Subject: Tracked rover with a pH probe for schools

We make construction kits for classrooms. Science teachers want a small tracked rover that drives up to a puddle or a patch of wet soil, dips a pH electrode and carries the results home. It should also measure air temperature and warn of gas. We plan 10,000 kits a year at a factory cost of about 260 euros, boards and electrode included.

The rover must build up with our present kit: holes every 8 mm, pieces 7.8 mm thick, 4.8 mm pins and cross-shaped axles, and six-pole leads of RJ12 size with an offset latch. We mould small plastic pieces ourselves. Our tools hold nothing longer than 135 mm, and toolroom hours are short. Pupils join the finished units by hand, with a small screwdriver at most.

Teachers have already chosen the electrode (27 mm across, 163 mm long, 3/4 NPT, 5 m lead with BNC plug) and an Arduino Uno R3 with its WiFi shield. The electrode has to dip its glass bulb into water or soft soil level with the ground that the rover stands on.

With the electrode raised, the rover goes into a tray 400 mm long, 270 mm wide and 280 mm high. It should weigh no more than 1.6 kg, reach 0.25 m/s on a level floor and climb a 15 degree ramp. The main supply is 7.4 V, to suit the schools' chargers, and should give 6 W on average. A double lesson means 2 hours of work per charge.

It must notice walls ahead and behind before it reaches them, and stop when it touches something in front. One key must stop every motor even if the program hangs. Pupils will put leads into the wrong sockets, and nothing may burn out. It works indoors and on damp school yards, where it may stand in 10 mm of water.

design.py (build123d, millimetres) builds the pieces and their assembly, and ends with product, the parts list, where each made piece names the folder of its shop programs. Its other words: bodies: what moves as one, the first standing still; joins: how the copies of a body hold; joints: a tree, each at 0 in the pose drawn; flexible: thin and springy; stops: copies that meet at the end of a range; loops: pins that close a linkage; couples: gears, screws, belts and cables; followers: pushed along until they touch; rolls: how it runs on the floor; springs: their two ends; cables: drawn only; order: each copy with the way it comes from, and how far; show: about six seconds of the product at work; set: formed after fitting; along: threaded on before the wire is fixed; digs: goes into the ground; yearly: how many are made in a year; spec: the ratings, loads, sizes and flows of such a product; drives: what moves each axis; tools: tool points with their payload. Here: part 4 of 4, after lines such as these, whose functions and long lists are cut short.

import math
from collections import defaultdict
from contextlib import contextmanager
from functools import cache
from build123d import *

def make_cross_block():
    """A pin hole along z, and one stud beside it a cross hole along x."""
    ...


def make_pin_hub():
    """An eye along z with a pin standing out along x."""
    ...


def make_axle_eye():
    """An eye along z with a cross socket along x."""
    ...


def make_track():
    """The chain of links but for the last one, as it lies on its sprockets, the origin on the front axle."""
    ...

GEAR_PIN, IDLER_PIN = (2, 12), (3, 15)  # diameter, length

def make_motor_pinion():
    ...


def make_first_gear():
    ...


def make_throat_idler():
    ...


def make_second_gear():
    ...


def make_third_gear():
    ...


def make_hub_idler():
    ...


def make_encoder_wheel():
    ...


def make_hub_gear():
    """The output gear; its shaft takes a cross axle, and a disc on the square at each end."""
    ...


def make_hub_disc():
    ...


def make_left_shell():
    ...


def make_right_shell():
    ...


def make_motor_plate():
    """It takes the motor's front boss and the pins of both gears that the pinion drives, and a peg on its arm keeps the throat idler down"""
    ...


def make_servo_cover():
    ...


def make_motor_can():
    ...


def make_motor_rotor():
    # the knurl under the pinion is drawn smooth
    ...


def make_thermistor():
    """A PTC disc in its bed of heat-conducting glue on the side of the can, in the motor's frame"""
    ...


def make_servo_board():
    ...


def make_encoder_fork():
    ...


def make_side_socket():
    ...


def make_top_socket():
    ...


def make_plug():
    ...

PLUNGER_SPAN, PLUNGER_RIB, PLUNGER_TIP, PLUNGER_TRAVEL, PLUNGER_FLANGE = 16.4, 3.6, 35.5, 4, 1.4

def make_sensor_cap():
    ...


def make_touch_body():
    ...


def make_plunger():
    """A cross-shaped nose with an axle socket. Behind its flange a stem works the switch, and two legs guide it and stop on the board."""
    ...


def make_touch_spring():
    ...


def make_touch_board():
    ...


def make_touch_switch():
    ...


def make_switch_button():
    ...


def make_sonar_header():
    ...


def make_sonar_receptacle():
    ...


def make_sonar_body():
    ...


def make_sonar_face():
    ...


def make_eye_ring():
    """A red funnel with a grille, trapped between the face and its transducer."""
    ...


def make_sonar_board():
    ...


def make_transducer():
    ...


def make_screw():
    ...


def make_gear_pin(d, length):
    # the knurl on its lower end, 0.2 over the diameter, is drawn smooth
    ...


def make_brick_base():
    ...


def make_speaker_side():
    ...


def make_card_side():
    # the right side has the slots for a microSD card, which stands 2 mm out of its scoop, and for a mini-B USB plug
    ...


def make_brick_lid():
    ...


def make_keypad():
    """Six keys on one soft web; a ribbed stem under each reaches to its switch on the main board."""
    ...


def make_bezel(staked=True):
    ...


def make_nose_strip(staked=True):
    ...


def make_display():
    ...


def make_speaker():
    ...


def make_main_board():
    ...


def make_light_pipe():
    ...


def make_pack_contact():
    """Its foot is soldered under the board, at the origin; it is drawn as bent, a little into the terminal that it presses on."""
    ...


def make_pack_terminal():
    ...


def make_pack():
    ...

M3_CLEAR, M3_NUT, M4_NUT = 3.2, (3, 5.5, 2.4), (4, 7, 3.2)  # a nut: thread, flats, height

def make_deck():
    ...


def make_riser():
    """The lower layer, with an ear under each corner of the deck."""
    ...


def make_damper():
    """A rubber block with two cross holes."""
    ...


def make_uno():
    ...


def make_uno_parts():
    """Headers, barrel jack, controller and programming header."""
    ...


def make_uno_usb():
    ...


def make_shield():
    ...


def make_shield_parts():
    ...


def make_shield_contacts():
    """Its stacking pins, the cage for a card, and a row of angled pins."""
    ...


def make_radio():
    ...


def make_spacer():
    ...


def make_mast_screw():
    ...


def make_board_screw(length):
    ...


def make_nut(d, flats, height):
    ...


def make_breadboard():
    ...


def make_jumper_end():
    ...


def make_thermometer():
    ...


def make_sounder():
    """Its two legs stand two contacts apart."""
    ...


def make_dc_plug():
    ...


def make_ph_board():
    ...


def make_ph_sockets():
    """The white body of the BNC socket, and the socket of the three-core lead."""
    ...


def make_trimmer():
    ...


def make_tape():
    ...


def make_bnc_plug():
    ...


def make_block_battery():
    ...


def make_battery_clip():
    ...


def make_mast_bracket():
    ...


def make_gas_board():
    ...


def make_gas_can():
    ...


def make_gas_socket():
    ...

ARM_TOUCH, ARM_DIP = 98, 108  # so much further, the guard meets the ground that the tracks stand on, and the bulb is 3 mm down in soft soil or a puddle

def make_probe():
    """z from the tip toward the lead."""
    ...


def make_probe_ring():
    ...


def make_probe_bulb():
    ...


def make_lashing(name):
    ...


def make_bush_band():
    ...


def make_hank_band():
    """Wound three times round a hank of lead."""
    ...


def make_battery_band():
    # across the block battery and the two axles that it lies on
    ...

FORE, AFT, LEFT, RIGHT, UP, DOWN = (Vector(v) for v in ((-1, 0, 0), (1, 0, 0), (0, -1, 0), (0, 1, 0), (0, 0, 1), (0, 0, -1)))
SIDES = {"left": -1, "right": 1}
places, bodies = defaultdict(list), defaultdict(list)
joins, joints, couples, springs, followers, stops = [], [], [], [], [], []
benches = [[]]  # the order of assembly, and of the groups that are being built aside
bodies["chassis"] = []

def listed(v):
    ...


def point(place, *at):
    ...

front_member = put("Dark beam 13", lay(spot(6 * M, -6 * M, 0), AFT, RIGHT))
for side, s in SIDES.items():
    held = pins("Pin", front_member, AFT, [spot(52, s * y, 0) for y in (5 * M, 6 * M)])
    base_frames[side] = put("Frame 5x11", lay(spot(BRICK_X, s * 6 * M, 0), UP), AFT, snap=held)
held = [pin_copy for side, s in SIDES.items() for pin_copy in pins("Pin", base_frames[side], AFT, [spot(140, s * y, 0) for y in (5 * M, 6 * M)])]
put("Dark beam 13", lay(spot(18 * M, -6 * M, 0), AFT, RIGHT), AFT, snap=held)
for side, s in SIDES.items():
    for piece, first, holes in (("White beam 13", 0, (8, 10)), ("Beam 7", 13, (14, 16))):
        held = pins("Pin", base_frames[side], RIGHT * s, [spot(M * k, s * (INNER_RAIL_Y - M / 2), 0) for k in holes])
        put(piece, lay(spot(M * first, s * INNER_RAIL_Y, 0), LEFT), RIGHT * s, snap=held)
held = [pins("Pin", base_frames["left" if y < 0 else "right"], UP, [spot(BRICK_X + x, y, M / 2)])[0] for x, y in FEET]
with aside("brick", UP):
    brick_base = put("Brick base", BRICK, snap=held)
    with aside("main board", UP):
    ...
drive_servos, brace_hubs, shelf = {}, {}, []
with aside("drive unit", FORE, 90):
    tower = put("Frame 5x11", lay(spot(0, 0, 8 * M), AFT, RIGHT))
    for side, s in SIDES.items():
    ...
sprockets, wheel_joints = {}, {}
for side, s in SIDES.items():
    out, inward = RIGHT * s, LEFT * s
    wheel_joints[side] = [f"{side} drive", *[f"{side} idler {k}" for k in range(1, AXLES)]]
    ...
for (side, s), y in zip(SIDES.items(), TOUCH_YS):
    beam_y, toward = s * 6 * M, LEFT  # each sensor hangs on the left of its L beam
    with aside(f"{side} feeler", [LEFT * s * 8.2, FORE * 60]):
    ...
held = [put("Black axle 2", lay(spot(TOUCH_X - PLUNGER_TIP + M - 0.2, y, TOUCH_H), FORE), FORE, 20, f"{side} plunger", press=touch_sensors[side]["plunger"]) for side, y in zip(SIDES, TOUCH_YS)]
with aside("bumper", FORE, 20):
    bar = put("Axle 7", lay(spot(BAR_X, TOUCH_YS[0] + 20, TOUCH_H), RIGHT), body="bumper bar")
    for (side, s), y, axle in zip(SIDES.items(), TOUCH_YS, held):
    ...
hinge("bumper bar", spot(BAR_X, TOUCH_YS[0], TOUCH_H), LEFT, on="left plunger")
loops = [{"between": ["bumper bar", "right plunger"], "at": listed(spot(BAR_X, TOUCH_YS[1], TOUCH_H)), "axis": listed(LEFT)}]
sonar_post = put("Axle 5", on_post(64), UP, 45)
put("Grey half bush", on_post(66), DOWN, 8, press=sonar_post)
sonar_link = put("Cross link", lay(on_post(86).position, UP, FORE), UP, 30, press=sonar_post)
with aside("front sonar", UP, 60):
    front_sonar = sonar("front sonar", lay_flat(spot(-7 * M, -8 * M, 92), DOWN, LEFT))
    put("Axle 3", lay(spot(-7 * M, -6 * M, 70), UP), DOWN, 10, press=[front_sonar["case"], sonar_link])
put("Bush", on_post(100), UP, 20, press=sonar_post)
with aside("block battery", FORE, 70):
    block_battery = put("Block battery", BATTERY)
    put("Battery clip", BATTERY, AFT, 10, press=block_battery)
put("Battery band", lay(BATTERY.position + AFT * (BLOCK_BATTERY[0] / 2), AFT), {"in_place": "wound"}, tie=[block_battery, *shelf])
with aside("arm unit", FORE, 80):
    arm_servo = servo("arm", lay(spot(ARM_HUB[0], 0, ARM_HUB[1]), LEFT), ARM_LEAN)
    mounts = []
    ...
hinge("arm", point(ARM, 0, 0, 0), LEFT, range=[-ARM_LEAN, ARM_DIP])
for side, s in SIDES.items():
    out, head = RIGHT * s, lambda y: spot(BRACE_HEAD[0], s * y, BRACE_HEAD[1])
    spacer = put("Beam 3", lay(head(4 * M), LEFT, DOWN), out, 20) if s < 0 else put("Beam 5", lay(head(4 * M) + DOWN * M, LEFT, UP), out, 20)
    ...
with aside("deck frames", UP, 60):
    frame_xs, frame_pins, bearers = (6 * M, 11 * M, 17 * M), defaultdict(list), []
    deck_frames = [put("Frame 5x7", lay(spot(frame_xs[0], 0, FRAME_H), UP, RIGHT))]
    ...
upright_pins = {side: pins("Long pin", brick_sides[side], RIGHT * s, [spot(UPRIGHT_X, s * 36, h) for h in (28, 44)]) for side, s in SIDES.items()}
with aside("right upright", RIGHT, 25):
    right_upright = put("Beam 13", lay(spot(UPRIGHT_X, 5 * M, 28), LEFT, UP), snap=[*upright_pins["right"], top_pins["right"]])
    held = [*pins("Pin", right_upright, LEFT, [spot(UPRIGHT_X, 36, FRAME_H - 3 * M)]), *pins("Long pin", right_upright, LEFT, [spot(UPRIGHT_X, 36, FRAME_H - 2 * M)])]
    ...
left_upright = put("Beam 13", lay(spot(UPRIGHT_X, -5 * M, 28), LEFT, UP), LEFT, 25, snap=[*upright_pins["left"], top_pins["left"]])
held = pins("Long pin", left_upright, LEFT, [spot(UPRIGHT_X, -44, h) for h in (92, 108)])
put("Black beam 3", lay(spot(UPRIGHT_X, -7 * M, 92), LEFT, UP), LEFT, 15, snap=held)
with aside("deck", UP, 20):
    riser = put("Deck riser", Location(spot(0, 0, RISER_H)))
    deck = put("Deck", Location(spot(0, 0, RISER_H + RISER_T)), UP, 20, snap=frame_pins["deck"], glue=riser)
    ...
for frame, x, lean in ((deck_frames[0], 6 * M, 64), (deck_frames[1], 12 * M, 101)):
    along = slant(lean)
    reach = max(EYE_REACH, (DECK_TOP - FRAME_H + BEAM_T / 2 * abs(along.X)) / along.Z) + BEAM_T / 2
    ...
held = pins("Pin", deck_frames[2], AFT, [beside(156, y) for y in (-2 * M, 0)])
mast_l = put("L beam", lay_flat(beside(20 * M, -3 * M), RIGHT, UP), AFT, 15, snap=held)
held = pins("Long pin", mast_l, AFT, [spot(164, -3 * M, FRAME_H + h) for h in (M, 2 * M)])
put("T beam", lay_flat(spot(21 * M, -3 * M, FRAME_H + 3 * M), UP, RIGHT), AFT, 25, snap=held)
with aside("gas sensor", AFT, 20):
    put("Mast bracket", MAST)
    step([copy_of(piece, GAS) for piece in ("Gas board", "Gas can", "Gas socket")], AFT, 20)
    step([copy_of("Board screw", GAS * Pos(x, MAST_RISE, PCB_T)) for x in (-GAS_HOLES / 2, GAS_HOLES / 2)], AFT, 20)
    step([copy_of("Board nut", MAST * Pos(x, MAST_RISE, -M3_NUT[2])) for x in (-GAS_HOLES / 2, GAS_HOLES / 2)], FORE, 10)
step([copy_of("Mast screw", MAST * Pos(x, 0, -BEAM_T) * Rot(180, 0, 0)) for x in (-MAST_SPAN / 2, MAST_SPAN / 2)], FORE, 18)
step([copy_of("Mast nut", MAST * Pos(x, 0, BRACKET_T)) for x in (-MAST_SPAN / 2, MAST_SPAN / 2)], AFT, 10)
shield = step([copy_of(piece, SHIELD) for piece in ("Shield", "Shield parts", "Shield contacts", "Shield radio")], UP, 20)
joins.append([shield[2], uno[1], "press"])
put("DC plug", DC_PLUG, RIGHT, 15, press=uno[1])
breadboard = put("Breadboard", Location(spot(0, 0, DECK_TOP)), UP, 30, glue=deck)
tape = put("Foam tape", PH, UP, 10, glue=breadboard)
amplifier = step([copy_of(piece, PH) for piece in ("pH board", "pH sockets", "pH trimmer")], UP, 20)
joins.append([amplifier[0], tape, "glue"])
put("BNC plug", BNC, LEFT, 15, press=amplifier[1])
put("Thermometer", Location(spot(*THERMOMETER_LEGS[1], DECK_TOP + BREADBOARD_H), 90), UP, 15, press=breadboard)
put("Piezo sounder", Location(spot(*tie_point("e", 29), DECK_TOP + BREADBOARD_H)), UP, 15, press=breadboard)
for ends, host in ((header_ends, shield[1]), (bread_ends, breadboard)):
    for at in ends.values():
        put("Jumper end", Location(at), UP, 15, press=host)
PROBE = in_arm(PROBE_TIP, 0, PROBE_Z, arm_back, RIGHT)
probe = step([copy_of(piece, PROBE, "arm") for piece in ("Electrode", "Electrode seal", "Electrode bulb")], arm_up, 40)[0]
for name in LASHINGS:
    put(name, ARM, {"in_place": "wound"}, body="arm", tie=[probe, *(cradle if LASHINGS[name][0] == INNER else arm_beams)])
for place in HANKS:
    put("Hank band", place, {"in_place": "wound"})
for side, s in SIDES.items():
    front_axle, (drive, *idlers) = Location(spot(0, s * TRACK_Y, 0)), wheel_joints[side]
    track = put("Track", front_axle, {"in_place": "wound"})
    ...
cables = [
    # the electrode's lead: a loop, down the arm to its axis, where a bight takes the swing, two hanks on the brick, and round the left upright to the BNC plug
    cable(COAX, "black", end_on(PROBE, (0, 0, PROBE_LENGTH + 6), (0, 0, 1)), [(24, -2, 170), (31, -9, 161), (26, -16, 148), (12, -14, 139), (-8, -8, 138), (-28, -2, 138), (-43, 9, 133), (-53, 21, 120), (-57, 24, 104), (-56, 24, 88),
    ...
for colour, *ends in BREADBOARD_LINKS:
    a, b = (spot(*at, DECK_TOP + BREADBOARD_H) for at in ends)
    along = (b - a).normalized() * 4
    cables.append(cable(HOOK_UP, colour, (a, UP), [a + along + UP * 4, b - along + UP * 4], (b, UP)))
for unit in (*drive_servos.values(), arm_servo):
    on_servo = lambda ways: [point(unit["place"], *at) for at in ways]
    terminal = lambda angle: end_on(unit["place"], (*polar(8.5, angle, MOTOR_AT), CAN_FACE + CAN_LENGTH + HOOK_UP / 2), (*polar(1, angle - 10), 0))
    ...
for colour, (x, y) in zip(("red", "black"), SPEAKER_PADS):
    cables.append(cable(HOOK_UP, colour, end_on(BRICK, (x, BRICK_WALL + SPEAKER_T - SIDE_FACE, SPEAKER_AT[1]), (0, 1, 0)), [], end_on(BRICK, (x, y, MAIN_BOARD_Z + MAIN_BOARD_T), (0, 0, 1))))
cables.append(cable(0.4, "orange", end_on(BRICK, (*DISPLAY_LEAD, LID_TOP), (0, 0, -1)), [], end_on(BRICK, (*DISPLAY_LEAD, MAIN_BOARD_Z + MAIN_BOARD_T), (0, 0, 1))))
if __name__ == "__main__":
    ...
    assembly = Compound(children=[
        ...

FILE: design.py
        *[place * make_cross_block() for place in places["Cross block"]],  # Cross block
        *[place * make_pin_hub() for place in places["Pin hub"]],  # Pin hub
        *[place * make_axle_eye() for place in places["Axle eye"]],  # Axle eye
        *[place * make_axle_eye() for place in places["Black axle eye"]],  # Black axle eye
        *[place * make_damper() for place in places["Damper"]],  # Damper
        *[place * make_left_shell() for place in places["Servo left shell"]],  # Servo left shell
        *[place * make_right_shell() for place in places["Servo right shell"]],  # Servo right shell
        *[place * make_servo_cover() for place in places["Servo cover"]],  # Servo cover
        *[place * make_motor_plate() for place in places["Motor plate"]],  # Motor plate
        *[place * make_hub_gear() for place in places["Hub gear"]],  # Hub gear
        *[place * make_hub_disc() for place in places["Hub disc"]],  # Hub disc
        *[place * make_hub_idler() for place in places["Hub idler"]],  # Hub idler
        *[place * make_third_gear() for place in places["Third gear"]],  # Third gear
        *[place * make_second_gear() for place in places["Second gear"]],  # Second gear
        *[place * make_throat_idler() for place in places["Throat idler"]],  # Throat idler
        *[place * make_first_gear() for place in places["First gear"]],  # First gear
        *[place * make_motor_pinion() for place in places["Motor pinion"]],  # Motor pinion
        *[place * make_encoder_wheel() for place in places["Encoder wheel"]],  # Encoder wheel
        *[place * make_servo_board() for place in places["Encoder board"]],  # Encoder board
        *[place * make_sensor_cap() for place in places["Sensor cap"]],  # Sensor cap
        *[place * make_touch_body() for place in places["Touch body"]],  # Touch body
        *[place * make_plunger() for place in places["Plunger"]],  # Plunger
        *[place * make_touch_spring() for place in places["Touch spring"]],  # Touch spring
        *[place * make_touch_board() for place in places["Touch board"]],  # Touch board
        *[place * make_sonar_body() for place in places["Sonar body"]],  # Sonar body
        *[place * make_sonar_face() for place in places["Sonar face"]],  # Sonar face
        *[place * make_eye_ring() for place in places["Eye ring"]],  # Eye ring
        *[place * make_sonar_board() for place in places["Sonar board"]],  # Sonar board
        *[place * make_touch_board() for place in places["Sonar socket board"]],  # Sonar socket board
        *[place * make_brick_base() for place in places["Brick base"]],  # Brick base
        *[place * make_speaker_side() for place in places["Brick speaker side"]],  # Brick speaker side
        *[place * make_card_side() for place in places["Brick card side"]],  # Brick card side
        *[place * make_brick_lid() for place in places["Brick lid"]],  # Brick lid
        *[place * make_keypad() for place in places["Keypad"]],  # Keypad
        *[place * make_bezel() for place in places["Bezel"]],  # Bezel
        *[place * make_nose_strip() for place in places["Nose strip"]],  # Nose strip
        *[place * make_main_board() for place in places["Main board"]],  # Main board
        *[place * make_deck() for place in places["Deck"]],  # Deck
        *[place * make_riser() for place in places["Deck riser"]],  # Deck riser
        *[place * make_mast_bracket() for place in places["Mast bracket"]],  # Mast bracket
        *[place * make_track() for place in places["Track"]],  # Track
        *[place * make_motor_can() for place in places["Motor can"]],  # Motor can
        *[place * make_motor_rotor() for place in places["Motor rotor"]],  # Motor rotor
        *[place * make_thermistor() for place in places["Motor thermistor"]],  # Motor thermistor
        *[place * make_gear_pin(*GEAR_PIN) for place in places["Gear pin"]],  # Gear pin
        *[place * make_gear_pin(*IDLER_PIN) for place in places["Idler pin"]],  # Idler pin
        *[place * make_screw() for place in places["Housing screw"]],  # Housing screw
        *[place * make_encoder_fork() for place in places["Encoder fork"]],  # Encoder fork
        *[place * make_side_socket() for place in places["Side socket"]],  # Side socket
        *[place * make_top_socket() for place in places["Top socket"]],  # Top socket
        *[place * make_plug() for place in places["Plug"]],  # Plug
        *[place * make_touch_switch() for place in places["Touch switch"]],  # Touch switch
        *[place * make_switch_button() for place in places["Switch button"]],  # Switch button
        *[place * make_transducer() for place in places["Transducer"]],  # Transducer
        *[place * make_sonar_header() for place in places["Sonar header"]],  # Sonar header
        *[place * make_sonar_receptacle() for place in places["Sonar receptacle"]],  # Sonar receptacle
        *[place * make_light_pipe() for place in places["Light pipe"]],  # Light pipe
        *[place * make_pack_contact() for place in places["Pack contact"]],  # Pack contact
        *[place * make_pack_terminal() for place in places["Pack terminal"]],  # Pack terminal
        *[place * make_display() for place in places["Display"]],  # Display
        *[place * make_speaker() for place in places["Speaker"]],  # Speaker
        *[place * make_pack() for place in places["Battery pack"]],  # Battery pack
        *[place * make_block_battery() for place in places["Block battery"]],  # Block battery
        *[place * make_battery_clip() for place in places["Battery clip"]],  # Battery clip
        *[place * make_dc_plug() for place in places["DC plug"]],  # DC plug
        *[place * make_uno() for place in places["Uno"]],  # Uno
        *[place * make_uno_parts() for place in places["Uno parts"]],  # Uno parts
        *[place * make_uno_usb() for place in places["Uno USB socket"]],  # Uno USB socket
        *[place * make_shield() for place in places["Shield"]],  # Shield
        *[place * make_shield_parts() for place in places["Shield parts"]],  # Shield parts
        *[place * make_shield_contacts() for place in places["Shield contacts"]],  # Shield contacts
        *[place * make_radio() for place in places["Shield radio"]],  # Shield radio
        *[place * make_spacer() for place in places["Board spacer"]],  # Board spacer
        *[place * make_board_screw(12) for place in places["Deck screw"]],  # Deck screw
        *[place * make_nut(*M3_NUT) for place in places["Deck nut"]],  # Deck nut
        *[place * make_breadboard() for place in places["Breadboard"]],  # Breadboard
        *[place * make_tape() for place in places["Foam tape"]],  # Foam tape
        *[place * make_ph_board() for place in places["pH board"]],  # pH board
        *[place * make_ph_sockets() for place in places["pH sockets"]],  # pH sockets
        *[place * make_trimmer() for place in places["pH trimmer"]],  # pH trimmer
        *[place * make_bnc_plug() for place in places["BNC plug"]],  # BNC plug
        *[place * make_thermometer() for place in places["Thermometer"]],  # Thermometer
        *[place * make_sounder() for place in places["Piezo sounder"]],  # Piezo sounder
        *[place * make_jumper_end() for place in places["Jumper end"]],  # Jumper end
        *[place * make_gas_board() for place in places["Gas board"]],  # Gas board
        *[place * make_gas_can() for place in places["Gas can"]],  # Gas can
        *[place * make_gas_socket() for place in places["Gas socket"]],  # Gas socket
        *[place * make_board_screw(10) for place in places["Board screw"]],  # Board screw
        *[place * make_nut(*M3_NUT) for place in places["Board nut"]],  # Board nut
        *[place * make_mast_screw() for place in places["Mast screw"]],  # Mast screw
        *[place * make_nut(*M4_NUT) for place in places["Mast nut"]],  # Mast nut
        *[place * make_probe() for place in places["Electrode"]],  # Electrode
        *[place * make_probe_ring() for place in places["Electrode seal"]],  # Electrode seal
        *[place * make_probe_bulb() for place in places["Electrode bulb"]],  # Electrode bulb
        *[place * make_lashing("Nose band") for place in places["Nose band"]],  # Nose band
        *[place * make_lashing("Front band") for place in places["Front band"]],  # Front band
        *[place * make_lashing("Front tie") for place in places["Front tie"]],  # Front tie
        *[place * make_lashing("Middle tie") for place in places["Middle tie"]],  # Middle tie
        *[place * make_lashing("Red band") for place in places["Red band"]],  # Red band
        *[place * make_lashing("Middle band") for place in places["Middle band"]],  # Middle band
        *[place * make_lashing("Rear band") for place in places["Rear band"]],  # Rear band
        *[place * make_bush_band() for place in places["Bush band"]],  # Bush band
        *[place * make_battery_band() for place in places["Battery band"]],  # Battery band
        *[place * make_hank_band() for place in places["Hank band"]],  # Hank band
    ])

WHITE, GREY, DARK, BLACK, CREAM = "#f2f2f0 plastic", "#c4c8ca plastic", "#777c82 plastic", "#17171b plastic", "#ebe1cd plastic"
RED, BLUE, YELLOW, TAN, TEAL, GREEN = "#e0352b plastic", "#2a86de plastic", "#f0d522 plastic", "#cdb080 plastic", "#1f6a72 plastic", "#1e6b3a plastic"
MOTOR = "brushed DC can motor 24 x 16, 7.4 V, 7900 rpm, 6 mN m running, 12 mN m stalled, knurled shaft"
SWITCH = "detector switch 5 x 5 x 5, 2.4 mm travel, 12 V 50 mA"
PACK_UNIT = "lithium-ion battery pack 7.4 V 2 Ah with 5 A protection, thermistor, charger and charging socket"
UNO_UNIT, SHIELD_UNIT = "Arduino Uno R3, 7 to 12 V", "Arduino WiFi shield, 5 V"
PH_UNIT, GAS_UNIT = "pH amplifier module with BNC socket, 5 V", "MQ gas sensor module, 5 V 0.8 W"
PROBE_UNIT = "industrial pH electrode 27 x 163, 3/4 NPT, 5 m lead"
SERVO_RATING = {"rated": 0.2, "peak": 0.4}  # N m at the hub
DRIVE_SPEED, ARM_SPEED = 165 * 6, 45  # degrees a second: the drives unloaded, the arm as it is run


def made(folder, material, finish):
    return {"folder": folder, "material": material, "finish": finish}


def bought(name, finish=None, grams=None, material=None):
    return {key: value for key, value in dict(bought=name, finish=finish, grams=grams, material=material).items() if value}


def drive_to(left, right):
    return {"left drive": left, "right drive": right}


product = {
    "name": "Tracked explorer rover robot with pH probe",
    "yearly": 10000,  # a classroom kit
    "pieces": {
        "Drive sprocket": made("sprocket", "ABS", BLACK),
        "Idler sprocket": made("sprocket", "ABS", BLACK),
        "Track link": made("track_link", "acetal (POM)", BLACK),
        "Grip pad": made("grip_pad", "TPE", RED),
        "White beam 15": made("beam_15", "ABS", WHITE),
        "White beam 13": made("beam_13", "ABS", WHITE),
        "Beam 13": made("beam_13", "ABS", GREY),
        "Dark beam 13": made("beam_13", "ABS", DARK),
        "Beam 7": made("beam_7", "ABS", GREY),
        "Beam 5": made("beam_5", "ABS", GREY),
        "Beam 3": made("beam_3", "ABS", GREY),
        "Black beam 3": made("beam_3", "ABS", BLACK),
        "L beam": made("l_beam", "ABS", GREY),
        "Short L beam": made("short_l_beam", "ABS", DARK),
        "T beam": made("t_beam", "ABS", DARK),
        "Arm beam": made("arm_beam", "ABS", DARK),
        "Brace": made("brace", "ABS", WHITE),
        "Frame 5x11": made("frame_5x11", "ABS", GREY),
        "Frame 5x7": made("frame_5x7", "ABS", GREY),
        "Pin": made("pin", "acetal (POM)", BLACK),
        "Long pin": made("long_pin", "acetal (POM)", BLUE),
        "Black long pin": made("long_pin", "acetal (POM)", BLACK),
        "Axle pin": made("axle_pin", "acetal (POM)", BLUE),
        "Black axle pin": made("axle_pin", "acetal (POM)", BLACK),
        "Black axle 2": made("axle_2", "acetal (POM)", BLACK),
        "Axle 3": made("axle_3", "acetal (POM)", GREY),
        "Axle 5": made("axle_5", "acetal (POM)", GREY),
        "Black axle 6": made("axle_6", "acetal (POM)", BLACK),
        "Axle 7": made("axle_7", "acetal (POM)", GREY),
        "Stop axle 5": made("stop_axle_5", "acetal (POM)", DARK),
        "Stop axle 8": made("stop_axle_8", "acetal (POM)", DARK),
        "Stud axle": made("stud_axle", "acetal (POM)", TAN),
        "Bush": made("bush", "ABS", GREY),
        "Half bush": made("half_bush", "ABS", YELLOW),
        "Grey half bush": made("half_bush", "ABS", GREY),
        "Cross link": made("cross_link", "ABS", GREY),
        "Sleeve": made("sleeve", "ABS", GREY),
        "Red sleeve": made("sleeve", "ABS", RED),
        "Cross block": made("cross_block", "ABS", GREY),
        "Pin hub": made("pin_hub", "acetal (POM)", GREY),
        "Axle eye": made("axle_eye", "ABS", GREY),
        "Black axle eye": made("axle_eye", "ABS", BLACK),
        "Damper": made("damper", "TPE", BLACK),
        "Servo left shell": made("servo_left_shell", "ABS", GREY),
        "Servo right shell": made("servo_right_shell", "ABS", GREY),
        "Servo cover": made("servo_cover", "ABS", WHITE),
        "Motor plate": made("motor_plate", "PA6-GF30", BLACK),
        "Hub gear": made("hub_gear", "acetal (POM)", RED),
        "Hub disc": made("hub_disc", "ABS", RED),
        "Hub idler": made("hub_idler", "acetal (POM)", WHITE),
        "Third gear": made("third_gear", "acetal (POM)", WHITE),
        "Second gear": made("second_gear", "acetal (POM)", WHITE),
        "Throat idler": made("throat_idler", "acetal (POM)", WHITE),
        "First gear": made("first_gear", "acetal (POM)", WHITE),
        "Motor pinion": made("motor_pinion", "acetal (POM)", WHITE),
        "Encoder wheel": made("encoder_wheel", "acetal (POM)", BLACK),
        "Encoder board": made("encoder_board", "FR4", GREEN),
        "Sensor cap": made("sensor_cap", "ABS", WHITE),
        "Touch body": made("touch_body", "ABS", GREY),
        "Plunger": made("plunger", "acetal (POM)", RED),
        "Touch spring": made("touch_spring", "spring steel", "steel"),
        "Touch board": made("touch_board", "FR4", GREEN),
        "Sonar body": made("sonar_body", "ABS", GREY),
        "Sonar face": made("sonar_face", "ABS", BLACK),
        "Eye ring": made("eye_ring", "ABS", RED),
        "Sonar board": made("sonar_board", "FR4", GREEN),
        "Sonar socket board": made("sonar_socket_board", "FR4", GREEN),
        "Brick base": made("brick_base", "ABS", GREY),
        "Brick speaker side": made("brick_speaker_side", "ABS", WHITE),
        "Brick card side": made("brick_card_side", "ABS", WHITE),
        "Brick lid": made("brick_lid", "ABS", WHITE),
        "Keypad": made("keypad", "TPE", DARK),
        "Bezel": made("bezel", "ABS", GREY) | {"set": True},
        "Nose strip": made("nose_strip", "ABS", GREY) | {"set": True},
        "Main board": made("main_board", "FR4", GREEN),
        "Deck": made("deck", "plywood", "maple"),
        "Deck riser": made("deck_riser", "plywood", "maple"),
        "Mast bracket": made("mast_bracket", "PA6", CREAM),
        "Track": bought("plastic tread chain, 12 mm pitch, 38 wide, 33 snap links", BLACK, 38, "acetal (POM)"),
        "Motor can": bought(MOTOR, "steel", 22, "steel"),
        "Motor rotor": bought(MOTOR, "copper", 10, "steel"),
        "Motor thermistor": bought("PTC resettable fuse, disc 9 x 3 with two leads, 60 V, holds 0.65 A at 20 C", YELLOW, 0.4),
        "Gear pin": bought("steel gear pin 2 x 12, knurled at one end", "steel", 0.3, "steel"),
        "Idler pin": bought("steel gear pin 3 x 15, knurled at one end", "steel", 0.8, "steel"),
        "Housing screw": bought("TAPPING 1.7x12", "blackened steel"),
        "Encoder fork": bought("two-channel slotted photo interrupter 5 V, quadrature encoder", BLACK, 0.2),
        "Side socket": bought("6P6C socket with offset latch, side entry, 1.5 A", DARK, 1.6),
        "Top socket": bought("6P6C socket with offset latch, top entry, 1.5 A", DARK, 2),
        "Plug": bought("6P6C plug with offset latch, 1.5 A", "clear", 1.2, "PC"),
        "Touch switch": bought(SWITCH, BLACK, 0.15),
        "Switch button": bought(SWITCH, WHITE, 0.02),
        "Transducer": bought("ultrasonic transducer 16 mm, 40 kHz", "blackened steel", 2.4),
        "Sonar header": bought("pin header 1 x 4, 2 mm pitch", BLACK, 0.1),
        "Sonar receptacle": bought("receptacle 1 x 4, 2 mm pitch, surface mount", BLACK, 0.1),
        "Light pipe": bought("light pipe 3 x 22, press-in", "clear", 0.2, "PC"),
        "Pack contact": bought("battery spring contact, gold-plated, 5 A", "brass", 0.11, "phosphor bronze") | {"flexible": True},
        "Display": bought("LCD 178 x 128, 3.3 V", "#8c9888 plastic", 12),
        "Speaker": bought("speaker 20 mm, 8 ohm 0.5 W", BLACK, 3),
        "Battery pack": bought(PACK_UNIT, GREY, 120),
        "Pack terminal": bought(PACK_UNIT, "brass", 0.1, "brass C260"),
        "Block battery": bought("lithium block battery, size 6LR61, 9 V 0.8 Ah, 1 A", BLACK, 34),
        "Battery clip": bought("snap clip for a 9 V block", BLACK, 2),
        "DC plug": bought("barrel plug 5.5 x 2.1", BLACK, 4),
        "Uno": bought(UNO_UNIT, TEAL, 13),
        "Uno parts": bought(UNO_UNIT, BLACK, 9),
        "Uno USB socket": bought(UNO_UNIT, "steel", 3),
        "Shield": bought(SHIELD_UNIT, TEAL, 14),
        "Shield parts": bought(SHIELD_UNIT, BLACK, 7),
        "Shield contacts": bought(SHIELD_UNIT, "brass", 3),
        "Shield radio": bought(SHIELD_UNIT, "steel", 2),
        "Board spacer": bought("nylon spacer 3.2 x 5.6 x 4", WHITE, 0.1, "PA6"),
        "Deck screw": bought("ISO7045 M3x12"),
        "Deck nut": bought("ISO4032 M3"),
        "Breadboard": bought("breadboard 82 x 55, 400 contacts, self-adhesive", CREAM, 38, "ABS"),
        "Foam tape": bought("double-sided foam tape 2 mm", WHITE, 0.3, "foam"),
        "pH board": bought(PH_UNIT, BLACK, 5),
        "pH sockets": bought(PH_UNIT, WHITE, 9),
        "pH trimmer": bought(PH_UNIT, BLUE, 1),
        "BNC plug": bought("BNC plug", "chrome", 12, "brass"),
        "Thermometer": bought("TMP36 temperature sensor, TO-92", BLACK, 0.2),
        "Piezo sounder": bought("piezo sounder 12 x 6.5, without driver, 5 mm pitch, 5 V", BLACK, 0.7),
        "Jumper end": bought("jumper plug, 2.54 mm", BLACK, 0.2),
        "Gas board": bought(GAS_UNIT, BLACK, 4),
        "Gas can": bought(GAS_UNIT, "steel", 4),
        "Gas socket": bought(GAS_UNIT, WHITE, 0.5),
        "Board screw": bought("ISO7045 M3x10", CREAM, 0.15, "PA6"),
        "Board nut": bought("ISO4032 M3", CREAM, 0.05, "PA6"),
        "Mast screw": bought("ISO7045 M4x16", CREAM, 0.4, "PA6"),
        "Mast nut": bought("ISO4032 M4", CREAM, 0.1, "PA6"),
        "Electrode": bought(PROBE_UNIT, BLACK, 88),
        "Electrode seal": bought(PROBE_UNIT, RED, 0.5),
        "Electrode bulb": bought(PROBE_UNIT, "clear", 7, "glass"),
        "Nose band": bought("rubber band", YELLOW, 0.2, "rubber"),
        "Front band": bought("rubber band", YELLOW, 0.2, "rubber"),
        "Front tie": bought("plastic-coated wire twist tie", WHITE, 0.2, "PVC") | {"flexible": True},
        "Middle tie": bought("plastic-coated wire twist tie", WHITE, 0.2, "PVC") | {"flexible": True},
        "Red band": bought("rubber band", RED, 0.2, "rubber"),
        "Middle band": bought("rubber band", YELLOW, 0.2, "rubber"),
        "Rear band": bought("rubber band", YELLOW, 0.2, "rubber"),
        "Bush band": bought("rubber band", YELLOW, 0.1, "rubber"),
        "Battery band": bought("rubber band", TAN, 0.4, "rubber"),
        "Hank band": bought("rubber band", CREAM, 0.3, "rubber"),
    },
    "bodies": dict(bodies),
    "joins": joins,
    "joints": joints,
    "couples": couples,
    "springs": springs,
    "loops": loops,
    "followers": followers,
    "stops": stops,
    "drives": [*[{"joint": f"{side} drive", "by": drive_servos[side]["motor"], **SERVO_RATING, "speed": DRIVE_SPEED} for side in SIDES],
               {"joint": "arm", "by": arm_servo["motor"], **SERVO_RATING, "speed": ARM_SPEED}],
    "tools": [{"on": probe, "at": listed(point(PROBE, 0, 0, 2)), "payload_kg": 0.02}],
    # both sides are driven, and the sprockets roll on the lower runs of their tracks, not on the floor
    "rolls": {"along": listed(FORE), "wheels": [[f"{side} drive", sprockets[f"{side} drive"]] for side in SIDES], "driven_by": "left drive"},
    "digs": [probe, "Electrode bulb-1"],
    "cables": cables,
    "order": benches[0],
    "show": [{"move": drive_to(360, 360), "seconds": 1.6}, {"move": {"left plunger": PLUNGER_TRAVEL}, "seconds": 0.3}, {"move": {"left plunger": 0, **drive_to(180, 180)}, "seconds": 0.9},
             {"move": {"arm": ARM_TOUCH}, "seconds": 2}, {"move": {"arm": 0}, "seconds": 2}],
    "spec": {"grams": 1400,
             "volts": 7.4, "watts": 6, "run_hours": 2},  # the pack lasts 2.5 hours, the deck's block 2.1
}
